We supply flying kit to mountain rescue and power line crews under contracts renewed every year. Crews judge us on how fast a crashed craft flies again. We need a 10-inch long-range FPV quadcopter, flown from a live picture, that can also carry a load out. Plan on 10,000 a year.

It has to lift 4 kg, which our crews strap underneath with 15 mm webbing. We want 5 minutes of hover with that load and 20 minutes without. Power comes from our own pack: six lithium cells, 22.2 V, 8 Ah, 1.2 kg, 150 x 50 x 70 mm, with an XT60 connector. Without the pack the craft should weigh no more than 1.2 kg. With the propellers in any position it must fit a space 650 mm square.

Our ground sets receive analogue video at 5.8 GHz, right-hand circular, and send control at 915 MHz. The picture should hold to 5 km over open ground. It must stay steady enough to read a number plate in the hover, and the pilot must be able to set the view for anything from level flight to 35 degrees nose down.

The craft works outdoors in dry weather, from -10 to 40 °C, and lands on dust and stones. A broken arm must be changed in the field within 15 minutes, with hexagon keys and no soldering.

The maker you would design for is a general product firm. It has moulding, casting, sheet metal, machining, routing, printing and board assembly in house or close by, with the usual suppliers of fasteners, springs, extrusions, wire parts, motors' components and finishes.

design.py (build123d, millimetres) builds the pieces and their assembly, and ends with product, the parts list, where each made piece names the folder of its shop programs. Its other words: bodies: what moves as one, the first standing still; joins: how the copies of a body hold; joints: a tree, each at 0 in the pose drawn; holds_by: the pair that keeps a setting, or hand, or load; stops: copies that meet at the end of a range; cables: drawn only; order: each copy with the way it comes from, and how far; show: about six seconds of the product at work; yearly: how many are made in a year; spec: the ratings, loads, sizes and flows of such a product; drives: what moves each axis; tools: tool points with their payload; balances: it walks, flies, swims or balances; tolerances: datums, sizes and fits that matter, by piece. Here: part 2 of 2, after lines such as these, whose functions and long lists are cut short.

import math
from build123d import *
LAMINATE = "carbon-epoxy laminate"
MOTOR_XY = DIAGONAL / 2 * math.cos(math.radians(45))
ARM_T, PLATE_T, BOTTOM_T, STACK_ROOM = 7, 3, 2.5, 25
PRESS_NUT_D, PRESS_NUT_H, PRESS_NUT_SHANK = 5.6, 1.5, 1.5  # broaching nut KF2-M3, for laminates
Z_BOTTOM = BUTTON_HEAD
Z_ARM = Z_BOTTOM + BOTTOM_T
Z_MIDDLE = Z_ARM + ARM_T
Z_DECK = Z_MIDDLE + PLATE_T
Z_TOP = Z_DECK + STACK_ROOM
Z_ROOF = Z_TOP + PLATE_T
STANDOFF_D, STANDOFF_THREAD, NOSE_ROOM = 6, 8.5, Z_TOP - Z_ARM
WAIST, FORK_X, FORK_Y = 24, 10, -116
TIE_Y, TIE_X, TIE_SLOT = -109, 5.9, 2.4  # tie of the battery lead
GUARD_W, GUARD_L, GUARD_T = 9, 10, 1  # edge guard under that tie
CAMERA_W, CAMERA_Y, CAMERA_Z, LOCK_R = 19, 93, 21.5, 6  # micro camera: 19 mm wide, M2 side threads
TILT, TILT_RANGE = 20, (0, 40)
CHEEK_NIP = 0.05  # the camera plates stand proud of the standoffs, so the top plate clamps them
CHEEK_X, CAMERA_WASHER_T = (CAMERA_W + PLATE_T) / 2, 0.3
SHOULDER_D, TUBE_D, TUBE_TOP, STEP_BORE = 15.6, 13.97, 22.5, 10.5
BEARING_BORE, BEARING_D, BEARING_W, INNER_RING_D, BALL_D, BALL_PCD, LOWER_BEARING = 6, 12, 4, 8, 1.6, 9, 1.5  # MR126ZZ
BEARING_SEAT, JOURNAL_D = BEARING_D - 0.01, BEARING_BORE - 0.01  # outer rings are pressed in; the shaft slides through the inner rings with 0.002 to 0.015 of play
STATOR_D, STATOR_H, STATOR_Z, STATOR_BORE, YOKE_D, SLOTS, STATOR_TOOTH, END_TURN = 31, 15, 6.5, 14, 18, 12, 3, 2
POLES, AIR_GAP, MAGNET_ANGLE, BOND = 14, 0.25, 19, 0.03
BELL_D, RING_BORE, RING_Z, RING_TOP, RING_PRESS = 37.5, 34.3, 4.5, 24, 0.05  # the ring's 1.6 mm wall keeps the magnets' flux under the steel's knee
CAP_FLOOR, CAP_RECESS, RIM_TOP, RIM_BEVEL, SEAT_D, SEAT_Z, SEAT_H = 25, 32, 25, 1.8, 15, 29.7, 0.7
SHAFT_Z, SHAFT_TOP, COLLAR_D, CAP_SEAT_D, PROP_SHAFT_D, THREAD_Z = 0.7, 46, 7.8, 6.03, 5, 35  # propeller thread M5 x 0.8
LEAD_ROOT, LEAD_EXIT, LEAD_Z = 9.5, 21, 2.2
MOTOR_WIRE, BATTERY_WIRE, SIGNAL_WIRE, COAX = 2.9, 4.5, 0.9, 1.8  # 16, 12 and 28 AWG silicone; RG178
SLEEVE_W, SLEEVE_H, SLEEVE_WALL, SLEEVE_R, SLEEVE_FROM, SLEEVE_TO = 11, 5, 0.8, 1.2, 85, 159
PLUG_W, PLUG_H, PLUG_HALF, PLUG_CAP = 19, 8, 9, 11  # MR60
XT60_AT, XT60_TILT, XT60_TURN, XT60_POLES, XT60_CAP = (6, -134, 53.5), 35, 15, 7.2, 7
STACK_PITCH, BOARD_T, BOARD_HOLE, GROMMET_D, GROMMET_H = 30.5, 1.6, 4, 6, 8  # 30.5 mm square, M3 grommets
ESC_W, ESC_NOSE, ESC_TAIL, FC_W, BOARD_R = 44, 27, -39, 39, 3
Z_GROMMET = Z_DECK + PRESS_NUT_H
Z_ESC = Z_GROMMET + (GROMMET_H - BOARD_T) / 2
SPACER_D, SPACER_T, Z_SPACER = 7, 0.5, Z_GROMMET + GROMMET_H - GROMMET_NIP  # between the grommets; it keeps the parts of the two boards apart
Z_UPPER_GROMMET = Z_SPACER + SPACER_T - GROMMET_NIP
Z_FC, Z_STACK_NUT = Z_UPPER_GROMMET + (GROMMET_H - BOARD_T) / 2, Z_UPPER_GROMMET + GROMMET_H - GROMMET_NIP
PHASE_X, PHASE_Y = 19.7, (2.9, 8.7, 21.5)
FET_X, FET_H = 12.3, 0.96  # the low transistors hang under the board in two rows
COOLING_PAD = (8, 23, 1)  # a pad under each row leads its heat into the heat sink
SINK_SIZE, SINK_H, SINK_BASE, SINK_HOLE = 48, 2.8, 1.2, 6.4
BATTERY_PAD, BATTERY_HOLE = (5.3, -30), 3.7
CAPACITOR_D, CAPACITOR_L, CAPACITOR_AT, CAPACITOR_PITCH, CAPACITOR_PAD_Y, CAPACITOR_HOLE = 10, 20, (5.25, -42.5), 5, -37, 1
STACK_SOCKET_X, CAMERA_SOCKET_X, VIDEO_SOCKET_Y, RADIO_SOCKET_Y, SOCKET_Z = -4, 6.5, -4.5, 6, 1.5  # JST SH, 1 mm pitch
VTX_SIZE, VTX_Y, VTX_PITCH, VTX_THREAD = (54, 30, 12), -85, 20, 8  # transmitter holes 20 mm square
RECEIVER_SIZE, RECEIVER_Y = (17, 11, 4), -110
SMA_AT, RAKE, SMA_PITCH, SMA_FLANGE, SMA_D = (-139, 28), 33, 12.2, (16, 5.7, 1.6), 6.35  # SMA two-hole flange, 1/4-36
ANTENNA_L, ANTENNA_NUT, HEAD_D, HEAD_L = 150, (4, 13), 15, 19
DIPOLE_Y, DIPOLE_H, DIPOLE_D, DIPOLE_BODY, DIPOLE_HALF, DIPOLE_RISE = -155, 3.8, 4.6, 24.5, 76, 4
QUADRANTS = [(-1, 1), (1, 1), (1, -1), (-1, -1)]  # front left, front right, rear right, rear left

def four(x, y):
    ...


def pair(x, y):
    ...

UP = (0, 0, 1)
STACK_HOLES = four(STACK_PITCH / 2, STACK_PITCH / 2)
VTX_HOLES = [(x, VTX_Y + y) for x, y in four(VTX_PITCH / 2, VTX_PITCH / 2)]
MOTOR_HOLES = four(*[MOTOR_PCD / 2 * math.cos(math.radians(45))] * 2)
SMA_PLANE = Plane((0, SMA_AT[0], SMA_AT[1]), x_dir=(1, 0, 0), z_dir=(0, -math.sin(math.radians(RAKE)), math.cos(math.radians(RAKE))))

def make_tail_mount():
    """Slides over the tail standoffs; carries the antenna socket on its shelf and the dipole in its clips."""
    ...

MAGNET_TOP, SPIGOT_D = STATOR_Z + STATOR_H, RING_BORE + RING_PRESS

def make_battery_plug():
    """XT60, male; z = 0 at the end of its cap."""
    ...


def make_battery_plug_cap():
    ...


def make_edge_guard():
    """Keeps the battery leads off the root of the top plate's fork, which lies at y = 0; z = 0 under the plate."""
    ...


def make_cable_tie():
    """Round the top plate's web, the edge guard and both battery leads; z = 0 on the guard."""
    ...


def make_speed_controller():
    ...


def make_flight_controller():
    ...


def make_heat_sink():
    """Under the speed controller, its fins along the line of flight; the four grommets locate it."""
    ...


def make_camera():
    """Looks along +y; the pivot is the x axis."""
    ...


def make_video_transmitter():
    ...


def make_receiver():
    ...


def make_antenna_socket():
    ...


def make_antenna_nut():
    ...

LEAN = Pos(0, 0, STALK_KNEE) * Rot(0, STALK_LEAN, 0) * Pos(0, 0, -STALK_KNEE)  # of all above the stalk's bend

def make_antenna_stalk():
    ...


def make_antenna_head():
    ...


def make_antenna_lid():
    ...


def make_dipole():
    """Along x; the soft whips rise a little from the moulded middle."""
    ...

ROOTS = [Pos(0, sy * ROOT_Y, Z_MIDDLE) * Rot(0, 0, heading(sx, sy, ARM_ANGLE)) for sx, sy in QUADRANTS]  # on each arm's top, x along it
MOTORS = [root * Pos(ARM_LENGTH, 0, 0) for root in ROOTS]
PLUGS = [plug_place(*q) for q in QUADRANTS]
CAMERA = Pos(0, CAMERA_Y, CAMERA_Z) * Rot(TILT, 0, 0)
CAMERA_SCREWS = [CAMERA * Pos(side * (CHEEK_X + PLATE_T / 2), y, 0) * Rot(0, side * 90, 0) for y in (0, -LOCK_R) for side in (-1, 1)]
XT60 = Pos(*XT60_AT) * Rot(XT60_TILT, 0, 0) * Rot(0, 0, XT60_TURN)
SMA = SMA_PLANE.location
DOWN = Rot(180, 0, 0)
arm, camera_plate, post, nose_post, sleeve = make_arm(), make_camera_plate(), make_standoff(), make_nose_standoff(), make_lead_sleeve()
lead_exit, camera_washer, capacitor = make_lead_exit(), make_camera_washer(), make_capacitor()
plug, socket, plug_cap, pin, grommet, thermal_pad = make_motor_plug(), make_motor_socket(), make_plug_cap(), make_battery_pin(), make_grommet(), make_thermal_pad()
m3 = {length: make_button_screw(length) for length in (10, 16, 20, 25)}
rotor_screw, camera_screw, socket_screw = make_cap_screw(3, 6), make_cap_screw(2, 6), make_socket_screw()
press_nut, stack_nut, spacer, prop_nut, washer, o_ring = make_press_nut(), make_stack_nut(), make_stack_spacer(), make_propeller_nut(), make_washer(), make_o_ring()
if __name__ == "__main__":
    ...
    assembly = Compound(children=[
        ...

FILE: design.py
        *[root * Pos(SLEEVE_FROM, 0, SLEEVE_H / 2) * Rot(90 + 90 * sx, 0, 0) * sleeve for root, (sx, sy) in zip(ROOTS, QUADRANTS)],  # Lead sleeve
        *[at * plug for at in PLUGS],  # Motor plug
        *[at * socket for at in PLUGS],  # Motor socket
        *[at * Rot(0, 0, turn) * plug_cap for at in PLUGS for turn in (0, 180)],  # Plug cap
        *[Pos(x, y, Z_MIDDLE) * DOWN * m3[25] for x, y in STACK_HOLES],  # Stack screw, thread lock
        *[Pos(x, y, z) * grommet for z in (Z_GROMMET, Z_UPPER_GROMMET) for x, y in STACK_HOLES],  # Grommet
        *[Pos(x, y, Z_SPACER) * spacer for x, y in STACK_HOLES],  # Stack spacer
        *[Pos(x, y, Z_STACK_NUT) * stack_nut for x, y in STACK_HOLES],  # Stack locknut
        Pos(0, 0, Z_ESC) * make_speed_controller(),  # Speed controller board-1
        Pos(0, 0, Z_FC) * make_flight_controller(),  # Flight controller board-1
        Pos(0, 0, Z_DECK) * make_heat_sink(),  # Heat sink-1
        *[Pos(x, y, Z_DECK + SINK_H) * thermal_pad for x, y in pair(FET_X, 0)],  # Thermal pad
        *[Pos(x, y, Z_DECK) * capacitor for x, y in pair(*CAPACITOR_AT)],  # Capacitor
        XT60 * make_battery_plug(),  # Battery plug-1
        XT60 * make_battery_plug_cap(),  # Battery plug cap-1
        *[XT60 * Pos(x, y, 0) * pin for x, y in pair(XT60_POLES / 2, 0)],  # Battery plug pin
        Pos(0, FORK_Y, Z_TOP) * make_edge_guard(),  # Edge guard-1
        Pos(0, TIE_Y, Z_ROOF + GUARD_T) * make_cable_tie(),  # Cable tie-1
        *[Plane.YZ.offset(x - PLATE_T / 2).location * Pos(CAMERA_Y, CAMERA_Z, 0) * camera_plate for x in (-CHEEK_X, CHEEK_X)],  # Camera plate
        CAMERA * make_camera(),  # Camera-1
        *[at * camera_washer for at in CAMERA_SCREWS],  # Camera washer
        *[at * Pos(0, 0, CAMERA_WASHER_T) * camera_screw for at in CAMERA_SCREWS],  # Camera screw, nylon patch
        Pos(0, VTX_Y, Z_DECK) * make_video_transmitter(),  # Video transmitter-1
        *[Pos(x, y, Z_MIDDLE) * DOWN * m3[10] for x, y in VTX_HOLES],  # Plate screw, thread lock
        Pos(0, RECEIVER_Y, Z_DECK) * make_receiver(),  # Receiver-1
        Pos(0, 0, Z_DECK) * make_tail_mount(),  # Tail mount-1
        SMA * make_antenna_socket(),  # Antenna socket-1
        *[SMA * Pos(x, y, SMA_FLANGE[2]) * socket_screw for x, y in pair(SMA_PITCH / 2, 0)],  # Socket screw
        SMA * make_antenna_nut(),  # Antenna nut-1
        SMA * make_antenna_stalk(),  # Antenna stalk-1
        SMA * LEAN * make_antenna_head(),  # Antenna head-1
        SMA * LEAN * make_antenna_lid(),  # Antenna lid-1
        Pos(0, DIPOLE_Y, Z_DECK + DIPOLE_H) * make_dipole(),  # Receiver dipole-1
    ])


# ======== Wiring

def spot(place, point, way, body="frame"):
    """A point of a cable, and its direction there, given in the coordinates of a place."""
    here = (place * Pos(*point)).position
    return [body, list(here), list(((place * Pos(*point) * Pos(*way)).position - here).normalized())]


HERE = Location()
WIRE_COLOURS = {"black": "#1c1c1e", "red": "#d0201c", "white": "#e8e8e8", "yellow": "#e6c31e", "brown": "#a8764a"}


def wire(d, colour, *points):
    return {"d": d, "finish": f"{WIRE_COLOURS[colour]} rubber", "through": list(points)}


def motor_leads(k):
    """Three phases from the stator through the sleeve to the plug, and three pigtails on to the speed controller."""
    (sx, sy), root, motor, plug, leads = QUADRANTS[k], ROOTS[k], MOTORS[k], PLUGS[k], []
    for n, pad_y in zip((-1, 0, 1), PHASE_Y):
        across, pole = sx * sy * n * (MOTOR_WIRE + 0.1), sx * sy * n * 4
        leads.append(wire(MOTOR_WIRE, "black", spot(motor, (-LEAD_EXIT, across, LEAD_Z), (-1, 0, 0)), spot(root, (SLEEVE_TO, across, SLEEVE_H / 2), (-1, 0, 0)),
                          spot(root, (SLEEVE_FROM, across, SLEEVE_H / 2), (-1, 0, 0)), spot(plug, (PLUG_HALF + PLUG_CAP, across * 1.1, 0), (-1, 0, 0)), spot(plug, (PLUG_HALF, pole, 0), (-1, 0, 0))))
        leads.append(wire(MOTOR_WIRE, "black", spot(plug, (-PLUG_HALF, pole, 0), (-1, 0, 0)), spot(plug, (-PLUG_HALF - PLUG_CAP, pole, 0), (-1, 0, 0)),
                          spot(HERE, (sx * (27.5 - 3.7 * n), sy * (27 + 4 * n), Z_ESC + 5), (-sx * 0.15 * (n + 1), -sy, -0.1)),
                          spot(HERE, (sx * PHASE_X, sy * pad_y, Z_ESC + BOARD_T + MOTOR_WIRE / 2), (-sx * (0.65 - 0.15 * n), -sy * 0.7, -0.1))))
    return leads


def battery_lead(side, colour):
    """Up from its pad, back under the top plate through the tie, and round the edge guard up through the fork to the plug."""
    x, y, z, bend, tied = side * BATTERY_PAD[0], BATTERY_PAD[1], Z_ESC + BOARD_T, 15, Z_TOP - GUARD_T - BATTERY_WIRE / 2 - 0.1
    rise = [spot(HERE, (x, y - bend * (1 - math.cos(a)), z + bend * math.sin(a)), (0, -math.sin(a), math.cos(a))) for a in map(math.radians, (0, 45, 90))]
    fork = [spot(HERE, (side * 2.4 + a * a * (3.6 + 0.9 * side), FORK_Y + 1.5 - bend * math.sin(a), tied + bend * (1 - math.cos(a))), (a * (0.4 + 0.1 * side), -math.cos(a), math.sin(a)))
            for a in map(math.radians, (0, 25, 50))]
    return wire(BATTERY_WIRE, colour, *rise, spot(HERE, (side * 2.4, TIE_Y, tied), (0, -1, 0)), *fork, *[spot(XT60, (side * XT60_POLES / 2, 0, h), UP) for h in (0, XT60_CAP - 3)])


def ribbon(colours):
    """Each wire of a 1 mm pitch plug, with its distance from the middle."""
    return [(colour, (len(colours) - 1) / 2 - k) for k, colour in enumerate(colours)]


Z_SOCKET = Z_FC + BOARD_T + SOCKET_Z
Z_VTX = Z_DECK + VTX_SIZE[2] / 2
stack_cable = [wire(SIGNAL_WIRE, colour, spot(HERE, (n, ESC_NOSE - 1, Z_ESC + BOARD_T + SOCKET_Z), (0, 1, 0)), spot(HERE, (STACK_SOCKET_X / 3 + n, ESC_NOSE + 5, Z_SOCKET - GROMMET_H / 2), UP),
                    spot(HERE, (STACK_SOCKET_X * 0.7 + n, ESC_NOSE + 1, Z_SOCKET), (0, -1, 0)), spot(HERE, (STACK_SOCKET_X + n, FC_W / 2 - 1, Z_SOCKET), (0, -1, 0)))
               for colour, n in ribbon(["red", "black", "white", "white", "white", "white", "yellow", "black"])]
camera_cable = [wire(SIGNAL_WIRE, colour, spot(HERE, (CAMERA_SOCKET_X + n, FC_W / 2 - 1, Z_SOCKET), (0, 1, 0)), spot(HERE, (4 + n, 52, Z_SOCKET - 2), (-0.1, 1, -0.2)),
                     spot(HERE, (n, 68, CAMERA_Z), (0, 1, -0.2)), spot(CAMERA, (n, -9, 3), (0, 1, 0), "camera")) for colour, n in ribbon(["red", "black", "yellow"])]
video_cable = [wire(SIGNAL_WIRE, colour, spot(HERE, (1 - FC_W / 2, VIDEO_SOCKET_Y + n, Z_SOCKET), (-1, 0, 0)), spot(HERE, (-26 - n, VIDEO_SOCKET_Y - 7, Z_SOCKET), (0, -1, 0)),
                    spot(HERE, (-22 - n, -50, Z_VTX + 4), (0, -1, -0.3)), spot(HERE, (-22 - n, VTX_Y + VTX_SIZE[1] / 2, Z_VTX), (0, -1, 0))) for colour, n in ribbon(["red", "red", "black", "black", "yellow", "white"])]
radio_cable = [wire(SIGNAL_WIRE, colour, spot(HERE, (1 - FC_W / 2, RADIO_SOCKET_Y + n, Z_SOCKET), (-1, 0, 0)), spot(HERE, (-26 - n, RADIO_SOCKET_Y - 7, Z_SOCKET + 1.5), (0, -1, 0.1)),
                    spot(HERE, (-21 - n, -45, Z_SOCKET + 1), (0.1, -1, 0)), spot(HERE, (-5.5 - n, RECEIVER_Y + 8, Z_DECK + VTX_SIZE[2] + 2), (0, -1, -0.2)),
                    spot(HERE, (-5.5 - n, RECEIVER_Y, Z_DECK + RECEIVER_SIZE[2]), (0, 0, -1))) for colour, n in ribbon(["red", "black", "yellow", "white"])]
pigtail = wire(COAX, "brown", spot(HERE, (0, VTX_Y - VTX_SIZE[1] / 2, Z_VTX + 0.5), (0, -1, 0)), spot(HERE, (0, -118, Z_DECK + 5.4), (0, -1, -0.2)), spot(SMA, (0, 0, -7), UP))
dipole_lead = wire(1.1, "white", spot(HERE, (2.5, RECEIVER_Y - RECEIVER_SIZE[1] / 2, Z_DECK + 2), (0, -1, 0)), spot(HERE, (2.5, -135, Z_DECK + 2), (0, -1, 0)), spot(HERE, (2.5, DIPOLE_Y + 5, Z_DECK + DIPOLE_H), (0, -1, 0)))


# ======== Product

def copies(name, count, first=1):
    return [f"{name}-{k}" for k in range(first, first + count)]


def of_motor(name, k, each=1):
    return copies(name, each, k * each + 1)


def put(names, way=None, travel=30, **more):
    return {"put": names if isinstance(names, list) else [names], **({"from": list(way), "travel": travel} if way else {}), **more}


def made(folder, material, finish):
    return {"folder": folder, "material": material, "finish": finish}


def unit(name, finish, grams, material=None, **more):
    return {"bought": name, "finish": finish, "grams": grams, **({"material": material} if material else {}), **more}


def tapped(d, pitch, start, end):
    return {"male": False, "d": d, "pitch": pitch, "from": list(start), "to": list(end)}


CARBON, ANODISED, PAINTED, BELOW = "#222326 plastic", "#2a2a2d anodised", "#2a2a2d paint", (0, 0, -1)
ROTOR_NAMES = ["front left rotor", "front right rotor", "rear right rotor", "rear left rotor"]
PROPELLERS = ["Propeller CW-1", "Propeller CCW-1", "Propeller CW-2", "Propeller CCW-2"]  # diagonal pairs turn alike, as they must to fly
STATOR = "wound stator 3115, 12 slots, 900 rpm/V, 25.2 V 65 A, with three 16 AWG leads"
BEARING = "ball bearing MR126ZZ 6 x 12 x 4"
MR60, XT60H = "MR60 three-pole connector pair with caps, 60 A peak", "XT60H male connector with cap, 60 A"
ANTENNA = "video antenna 5.8 GHz RHCP, 150 mm, SMA"
RAKED = list(SMA_PLANE.z_dir)
M3 = "thread lock"


def bought_standoff(length, grams):
    return unit(f"round knurled standoff M3 x {length:g}, 6 across, tapped at both ends", ANODISED, grams, "aluminium",
                threads=[tapped(3, 0.5, (0, 0, end), (0, 0, abs(end - STANDOFF_THREAD))) for end in (0, length)])


def motor_steps(k):
    """Each finished rotor is balanced in two planes to G6.3 (0.25 g mm), with putty in the ring's skirt and under the cap, before it goes into its motor."""
    one = lambda name: of_motor(name, k)[0]
    lower, upper = zip(of_motor("Bearing outer ring", k, 2), of_motor("Bearing inner ring", k, 2))
    return [
        {"group": f"rotor {k + 1}", "steps": [put(one("Bell cap")), put(one("Motor shaft"), BELOW, 50), put(one("Rotor flux ring"), BELOW), put(of_motor("Rotor magnet", k, POLES), BELOW)]},
        {"group": f"motor {k + 1}", "steps": [
            put(one("Motor base")), put(list(lower), BELOW), put(list(upper), UP), put([one("Stator core"), one("Stator winding"), one("Stator lead exit")], UP), put(f"@rotor {k + 1}", UP, 40),
            put(one("Preload O-ring"), BELOW), put(one("Rotor washer"), BELOW), put(one(f"Rotor screw, {M3}"), BELOW)]},
        put(f"@motor {k + 1}", UP), put(of_motor("Motor screw, nylon patch", k, 4), BELOW)]


def motor_joins(k):
    one = lambda name: of_motor(name, k)[0]
    return [[one("Stator core"), one("Motor base"), "glue"], [one("Bell cap"), one("Motor shaft"), "press"], [one("Rotor flux ring"), one("Bell cap"), "press"],
            *[[name, one("Motor base"), "press"] for name in of_motor("Bearing outer ring", k, 2)],
            *[[name, one("Rotor flux ring"), "glue"] for name in of_motor("Rotor magnet", k, POLES)],  # poles in turn, each between two teeth of the cap
            [one("Lead sleeve"), one("Arm"), "glue"]]  # double-sided tape


product = {
    "name": "10-inch long-range FPV quadcopter",
    "yearly": 10000,
    "pieces": {
        "Bottom plate": made("bottom_plate", LAMINATE, CARBON),
        "Middle plate": made("middle_plate", LAMINATE, CARBON),
        "Top plate": made("top_plate", LAMINATE, CARBON),
        "Arm": made("arm", LAMINATE, CARBON),
        "Camera plate": made("camera_plate", LAMINATE, CARBON),
        "Front battery pad": made("front_pad", "rubber EPDM", "black rubber"),
        "Rear battery pad": made("rear_pad", "rubber EPDM", "black rubber"),
        "Tail mount": made("tail_mount", "TPU", "black plastic"),  # 95 Shore A
        "Motor base": made("motor_base", "aluminium 7075-T6", ANODISED),
        "Bell cap": made("bell_cap", "aluminium 7075-T6", ANODISED),
        "Rotor flux ring": made("flux_ring", "mild steel S235", PAINTED),
        "Motor shaft": made("motor_shaft", "stainless steel 420", "stainless steel"),
        "Propeller CW": made("propeller_cw", "PA6-GF30", "#2c2e33 plastic"),
        "Propeller CCW": made("propeller_ccw", "PA6-GF30", "#2c2e33 plastic"),
        "Lead sleeve": made("lead_sleeve", "PVC", "black plastic"),
        "Heat sink": made("heat_sink", "aluminium 6063-T6", ANODISED),
        "Speed controller board": made("speed_controller", "FR4", "black plastic"),
        "Flight controller board": made("flight_controller", "FR4", "black plastic"),
        "Standoff": bought_standoff(STACK_ROOM, 1.6),
        "Nose standoff": bought_standoff(NOSE_ROOM, 2.3),
        "Stator core": unit(STATOR, "#4d6b50 paint", 41, "electrical steel"),
        "Stator winding": unit(STATOR, "copper", 19, "copper"),
        "Stator lead exit": unit(STATOR, "black rubber", 1),
        "Rotor magnet": unit("arc magnet N52H, 15 x 5.5 x 1.4", "nickel", 0.84, "neodymium"),
        "Bearing outer ring": unit(BEARING, "steel", 1.1, "steel"),
        "Bearing inner ring": unit(BEARING, "steel", 0.6, "steel"),
        "Preload O-ring": {"bought": "ORING 6x1"},
        "Rotor washer": unit("washer ISO 7093 M3, 9 x 0.8", "steel", 0.35, "stainless steel"),
        f"Rotor screw, {M3}": {"bought": "ISO4762 M3x6", "finish": "blackened steel"},
        "Motor screw, nylon patch": {"bought": "ISO7380 M3x10", "finish": "blackened steel"},
        f"Plate screw, {M3}": {"bought": "ISO7380 M3x10", "finish": "blackened steel"},
        "Outer arm bolt, nylon patch": {"bought": "ISO7380 M3x16", "finish": "blackened steel"},
        "Inner arm bolt, nylon patch": {"bought": "ISO7380 M3x20", "finish": "blackened steel"},
        f"Stack screw, {M3}": {"bought": "ISO7380 M3x25", "finish": "blackened steel"},
        "Stack locknut": {"bought": "ISO10511 M3"},
        "Press nut": unit("knurled broaching press nut KF2-M3", "stainless steel", 0.3, "stainless steel", threads=[tapped(3, 0.5, (0, 0, PRESS_NUT_H), (0, 0, -PRESS_NUT_SHANK))]),
        "Camera screw, nylon patch": {"bought": "ISO4762 M2x6", "finish": "blackened steel"},
        "Camera washer": {"bought": "ISO7089 M2"},
        "Socket screw": {"bought": "TAPPING 2.2x9.5"},
        "Propeller nut": unit("flange locknut DIN 6926 M5, nylon insert", "blackened steel", 2.2, "steel", threads=[tapped(5, 0.8, (0, 0, 0), (0, 0, 5.2))]),
        "Grommet": unit("stack grommet M3, 6 x 8", "#e0b400 rubber", 0.17, "silicone"),
        "Stack spacer": unit("nylon washer DIN 34815 M3, 7 x 0.5", "black plastic", 0.02, "PA6"),
        "Thermal pad": unit("thermal gap pad {} x {} x {}, 6 W/m K, 35 Shore OO, insulating, self-adhesive".format(*COOLING_PAD), "#6d7076 rubber", 0.55, "silicone"),
        "Edge guard": unit("U edge trim for 3 mm sheet, self-adhesive, 9 long", "black rubber", 0.3, "rubber EPDM"),
        "Cable tie": unit("cable tie 2.5 x 100", "black plastic", 0.2, "PA6", flexible=True),
        "Motor plug": unit(MR60, "#f2bd2b plastic", 2.6, "PA6"),
        "Motor socket": unit(MR60, "#f2bd2b plastic", 3.2, "PA6"),
        "Plug cap": unit(MR60, "#6d7076 plastic", 0.7, "PA6"),
        "Battery plug": unit(XT60H, "#f2b32b plastic", 1.3, "PA6"),
        "Battery plug cap": unit(XT60H, "#55585e plastic", 0.5, "PA6"),
        "Battery plug pin": unit(XT60H, "gold", 1.1, "brass"),
        "Capacitor": unit("solid polymer capacitor 680 uF 35 V, 10 mOhm, 6 A ripple, 10 x 20", "black plastic", 2.2),
        "Camera": unit("FPV camera 1500 TVL, 19 mm, 5 V 0.6 W", "black plastic", 9,
                       threads=[tapped(2, 0.4, (side * CAMERA_W / 2, y, 0), (side * (CAMERA_W / 2 - 4), y, 0)) for side in (-1, 1) for y in (0, -LOCK_R)]),
        "Video transmitter": unit("video transmitter 5.8 GHz, 3 W output, 7 to 36 V, in a finned heat sink", ANODISED, 27, "aluminium",
                                  threads=[tapped(3, 0.5, (x, y, 0), (x, y, VTX_THREAD)) for x, y in four(VTX_PITCH / 2, VTX_PITCH / 2)]),
        "Receiver": unit("control receiver 915 MHz, 5 V 0.5 W, sleeved", "black plastic", 1.5),
        "Receiver dipole": unit("T dipole antenna 915 MHz, 152 mm", "#2f3033 plastic", 3.5),
        "Antenna socket": unit("SMA socket, two-hole flange, on an RG178 pigtail", "gold", 3.5, "brass",
                               threads=[{"male": True, "d": SMA_D, "pitch": 0.706, "from": [0, 0, 3], "to": [0, 0, 9.5]}]),
        "Antenna nut": unit(ANTENNA, "nickel", 2.5, "brass", threads=[tapped(SMA_D, 0.706, (0, 0, ANTENNA_NUT[0]), (0, 0, 9.5))]),
        "Antenna stalk": unit(ANTENNA, "#2f3033 plastic", 6),
        "Antenna head": unit(ANTENNA, "#9aa0a8 plastic", 2.5),
        "Antenna lid": unit(ANTENNA, "black plastic", 0.1),
    },
    "bodies": {
        "frame": ["Bottom plate-1"],
        **{name: [*[of_motor(piece, k)[0] for piece in ("Motor shaft", "Bell cap", "Rotor flux ring", "Preload O-ring", "Rotor washer", f"Rotor screw, {M3}", "Propeller nut")],
                  *of_motor("Rotor magnet", k, POLES), *of_motor("Bearing inner ring", k, 2), PROPELLERS[k]] for k, name in enumerate(ROTOR_NAMES)},
        "camera": ["Camera-1", *copies("Camera screw, nylon patch", 4), *copies("Camera washer", 4)],
    },
    "joins": [
        *[join for k in range(4) for join in motor_joins(k)],
        *[[name, "Middle plate-1", "press"] for name in copies("Press nut", 8)],
        ["Front battery pad-1", "Top plate-1", "glue"], ["Rear battery pad-1", "Top plate-1", "glue"], ["Receiver-1", "Middle plate-1", "glue"],
        *[[name, "Speed controller board-1", "solder"] for name in copies("Capacitor", 2)],
        *[[name, "Middle plate-1", "glue"] for name in copies("Capacitor", 2)],  # a bead of silicone spares the cans' legs
        *[[name, "Heat sink-1", "glue"] for name in copies("Thermal pad", 2)],
        *[["Tail mount-1", name, "press"] for name in copies("Standoff", 2, 5)],
        ["Edge guard-1", "Top plate-1", "glue"], ["Cable tie-1", "Top plate-1", "tie"], ["Receiver dipole-1", "Tail mount-1", "snap"],
    ],
    "joints": [
        *[{"name": name, "type": "hinge", "on": "frame", "moves": name, "at": [sx * MOTOR_XY, sy * MOTOR_XY, Z_MIDDLE + STATOR_Z], "axis": [0, 0, 1]} for name, (sx, sy) in zip(ROTOR_NAMES, QUADRANTS)],
        {"name": "camera tilt", "type": "hinge", "on": "frame", "moves": "camera", "at": [0, CAMERA_Y, CAMERA_Z], "axis": [1, 0, 0], "range": [angle - TILT for angle in TILT_RANGE],
         "holds_by": ["Camera washer-4", "Camera plate-2"]},  # all four screws clamp; they are slackened to set the tilt
    ],
    "stops": [{"joint": "camera tilt", "at": angle - TILT, "between": ["Camera screw, nylon patch-4", "Camera plate-2"]} for angle in TILT_RANGE],
    "drives": [{"joint": name, "by": [f"Stator core-{k + 1}", f"Rotor flux ring-{k + 1}"], "rated": 0.26, "peak": 0.62, "speed": 14221 * 6} for k, name in enumerate(ROTOR_NAMES)],
    "tools": [{"on": "Bottom plate-1", "at": [0, 0, Z_BOTTOM], "payload_kg": 4}],  # strapped under the bottom plate by the user; no holder is supplied
    "balances": True,
    # Rails:
    #   pack, 6 cells, 22.2 V (25.2 V full): XT60 -> two 12 AWG leads -> speed controller, with a surge diode, two polymer cans and a bank of ceramics; the pack and its straps are the user's
    #   hovering takes 14 A with a 1.2 kg pack, and 62 A with 4 kg more: the rated payload takes more than the plug's lasting 60 A; as on all such craft there is no fuse
    #   the board carries the motors' lasting 104 A; with each motor held to 60 A, 240 A for a second or two, each of its four 3 W shunts takes 1.8 W
    #   their signal goes to the flight controller and to each motor's processor, where the firmware (not designed here) folds the throttle back
    #   in the loaded hover the speed controller loses 13 W; the wash of the propellers takes it from its upper face and from the heat sink under it (about 3 K/W together)
    #   pack, 1 A: speed controller -> stack cable (pack, two grounds, four motor signals, current) -> flight controller
    #   10 V 0.1 A for the gate drivers and 3.3 V for their processors, made on the speed controller
    #   9 V 1.5 A for the transmitter, 5 V 0.8 A for camera, receiver and the spare sockets, 3.3 V for processor, gyro, barometer and overlay, made on the flight controller
    # Motors: one bridge of six 40 V transistors each, rated 60 A like the plug; the firmware holds each motor there, for seconds only -> three 16 AWG pigtails -> MR60 -> three leads in the sleeve; position from back-EMF, braking by the bridge
    # Camera: three wires (5 V, ground, video). Transmitter: six wires (9 V and ground doubled, video, control), RG178 to the SMA socket
    # Receiver: four wires (5 V, ground, serial both ways), coaxial lead to the dipole
    # Spare sockets under the flight controller: satellite receiver with compass, for homing; buzzer and payload servo
    # Stop: the radio's arming switch turns the bridges off; on loss of link the craft lands, or flies home if the user has plugged in a satellite receiver; pulling the XT60 isolates the craft
    "cables": [*[lead for k in range(4) for lead in motor_leads(k)], battery_lead(1, "red"), battery_lead(-1, "black"), *stack_cable, *camera_cable, *video_cable, *radio_cable, pigtail, dipole_lead],
    "order": [
        put("Bottom plate-1"), put(copies("Inner arm bolt, nylon patch", 4) + copies(f"Plate screw, {M3}", 2), BELOW),  # they stand on their heads, and locate what follows
        *[put(name, UP) for name in copies("Arm", 4)],
        {"group": "deck", "steps": [put("Middle plate-1"), put(copies("Press nut", 8), UP), put(copies(f"Stack screw, {M3}", 4), BELOW, 40),
                                    put(copies(f"Plate screw, {M3}", 2, 3), BELOW), put(copies("Standoff", 2, 5), UP), put("Video transmitter-1", UP), put(copies(f"Plate screw, {M3}", 4, 13), BELOW)]},
        put("@deck", UP), put(copies("Outer arm bolt, nylon patch", 4), BELOW), put(copies("Standoff", 4) + copies("Nose standoff", 2), UP),
        *[step for k in range(4) for step in motor_steps(k)], put(copies("Lead sleeve", 4), UP), put("Heat sink-1", UP), put(copies("Thermal pad", 2), UP),
        {"group": "speed controller", "steps": [put("Speed controller board-1"), put(copies("Grommet", 4), UP), put(copies("Capacitor", 2), UP)]}, put("@speed controller", UP),
        *[put([f"Motor plug-{k + 1}", f"Motor socket-{k + 1}", *of_motor("Plug cap", k, 2)], UP) for k in range(4)],
        put(copies("Stack spacer", 4), UP),
        {"group": "flight controller", "steps": [put("Flight controller board-1"), put(copies("Grommet", 4, 5), UP)]}, put("@flight controller", UP),
        put(copies("Stack locknut", 4), UP),  # a turn and a half past first touch; the capacitors' silicone cures after that
        put("Receiver-1", UP),
        {"group": "tail", "steps": [put("Tail mount-1"), put("Antenna socket-1", RAKED), put(copies("Socket screw", 2), RAKED), put("Receiver dipole-1", UP)]}, put("@tail", UP, 40),
        {"group": "nose", "steps": [put("Camera-1"), put("Camera plate-1", (-1, 0, 0)), put("Camera plate-2", (1, 0, 0)),
                                    *[put([f"{name}-{k}", f"{name}-{k + 2}"], (side, 0, 0)) for name in ("Camera washer", "Camera screw, nylon patch") for k, side in ((1, -1), (2, 1))]]}, put("@nose", UP, 50),
        {"group": "roof", "steps": [put("Top plate-1"), put("Edge guard-1", (0, -1, 0))]}, put("@roof", UP), put(copies(f"Plate screw, {M3}", 8, 5), UP), put(["Front battery pad-1", "Rear battery pad-1"], UP),
        put(["Battery plug-1", "Battery plug cap-1", *copies("Battery plug pin", 2)], UP),  # soldered on with the speed controller's leads, and only bent into place here
        put("Cable tie-1", in_place="tied"),
        put(["Antenna nut-1", "Antenna stalk-1", "Antenna head-1", "Antenna lid-1"], RAKED),
        put(PROPELLERS, UP), put(copies("Propeller nut", 4), UP),  # each propeller is first balanced on a mandrel to 0.5 g mm
    ],
    "show": [
        {"move": {"camera tilt": -TILT}, "seconds": 0.6}, {"move": {"camera tilt": TILT}, "seconds": 0.9},
        {"move": {name: sx * sy * 360 for name, (sx, sy) in zip(ROTOR_NAMES, QUADRANTS)}, "seconds": 1.5},
        {"move": {name: sx * sy * 2520 for name, (sx, sy) in zip(ROTOR_NAMES, QUADRANTS)}, "seconds": 3, "steady": True},
    ],
    "tolerances": {
        "Camera plate": {"general": "ISO 2768-mK", "datums": [[-5, Z_ARM - CAMERA_Z, PLATE_T / 2], [5, 0, 0]],
                         "features": [{"at": [-10, Z_TOP + CHEEK_NIP - CAMERA_Z, PLATE_T / 2], "place": CHEEK_NIP}]},
        "Motor base": {"general": "ISO 2768-fH", "datums": [[MOTOR_HOLES[0][0] + 2, MOTOR_HOLES[0][1], 0], [0, 0, TUBE_TOP - 2]],
                       "features": [{"at": [0, 0, z], "d": BEARING_SEAT, "size": "JS6", "position": 0.02, "ra": 0.8} for z in (LOWER_BEARING + 2, TUBE_TOP - 2)]
                       + [{"at": [TUBE_D / 2, 0, STATOR_Z + 6], "size": "h6", "position": 0.02}]},
        "Motor shaft": {"general": "ISO 2768-fH", "datums": [[3.5, 0, TUBE_TOP], [JOURNAL_D / 2, 0, 12]],
                        "features": [{"at": [JOURNAL_D / 2, 0, 12], "size": "h5", "ra": 0.4}, {"at": [CAP_SEAT_D / 2, 0, CAP_FLOOR + 2], "size": "js6", "position": 0.01, "ra": 0.4},
                                     {"at": [PROP_SHAFT_D / 2, 0, SEAT_Z + 2], "size": "h9", "position": 0.03}, {"at": [2.2, 0, SHAFT_Z], "place": 0.03}]},
        "Bell cap": {"general": "ISO 2768-fH", "datums": [[5, 0, CAP_FLOOR], [0, 0, CAP_FLOOR + 2]],
                     "features": [{"at": [0, 0, CAP_FLOOR + 2], "size": "H6", "ra": 0.8}, {"at": [SPIGOT_D / 2, 0, RING_TOP - 1], "size": "js6", "position": 0.02}]},
        "Rotor flux ring": {"general": "ISO 2768-fH", "datums": [[(RING_BORE + BELL_D) / 4 + 0.2, 0, RING_TOP], [RING_BORE / 2, 0, MAGNET_TOP]],
                            "features": [{"at": [RING_BORE / 2, 0, MAGNET_TOP], "size": "H6"}, {"at": [BELL_D / 2, 0, MAGNET_TOP], "size": "h8", "position": 0.02}]},
    },
    "spec": {
        "grams": 1120,
        "volts": 22.2,
        "loads": [{"on": f"Arm-{k + 1}", "newtons": 40, "way": [0, 0, 1], "at": [sx * MOTOR_XY, sy * MOTOR_XY, Z_MIDDLE]} for k, (sx, sy) in enumerate(QUADRANTS)],  # full thrust
    },
}
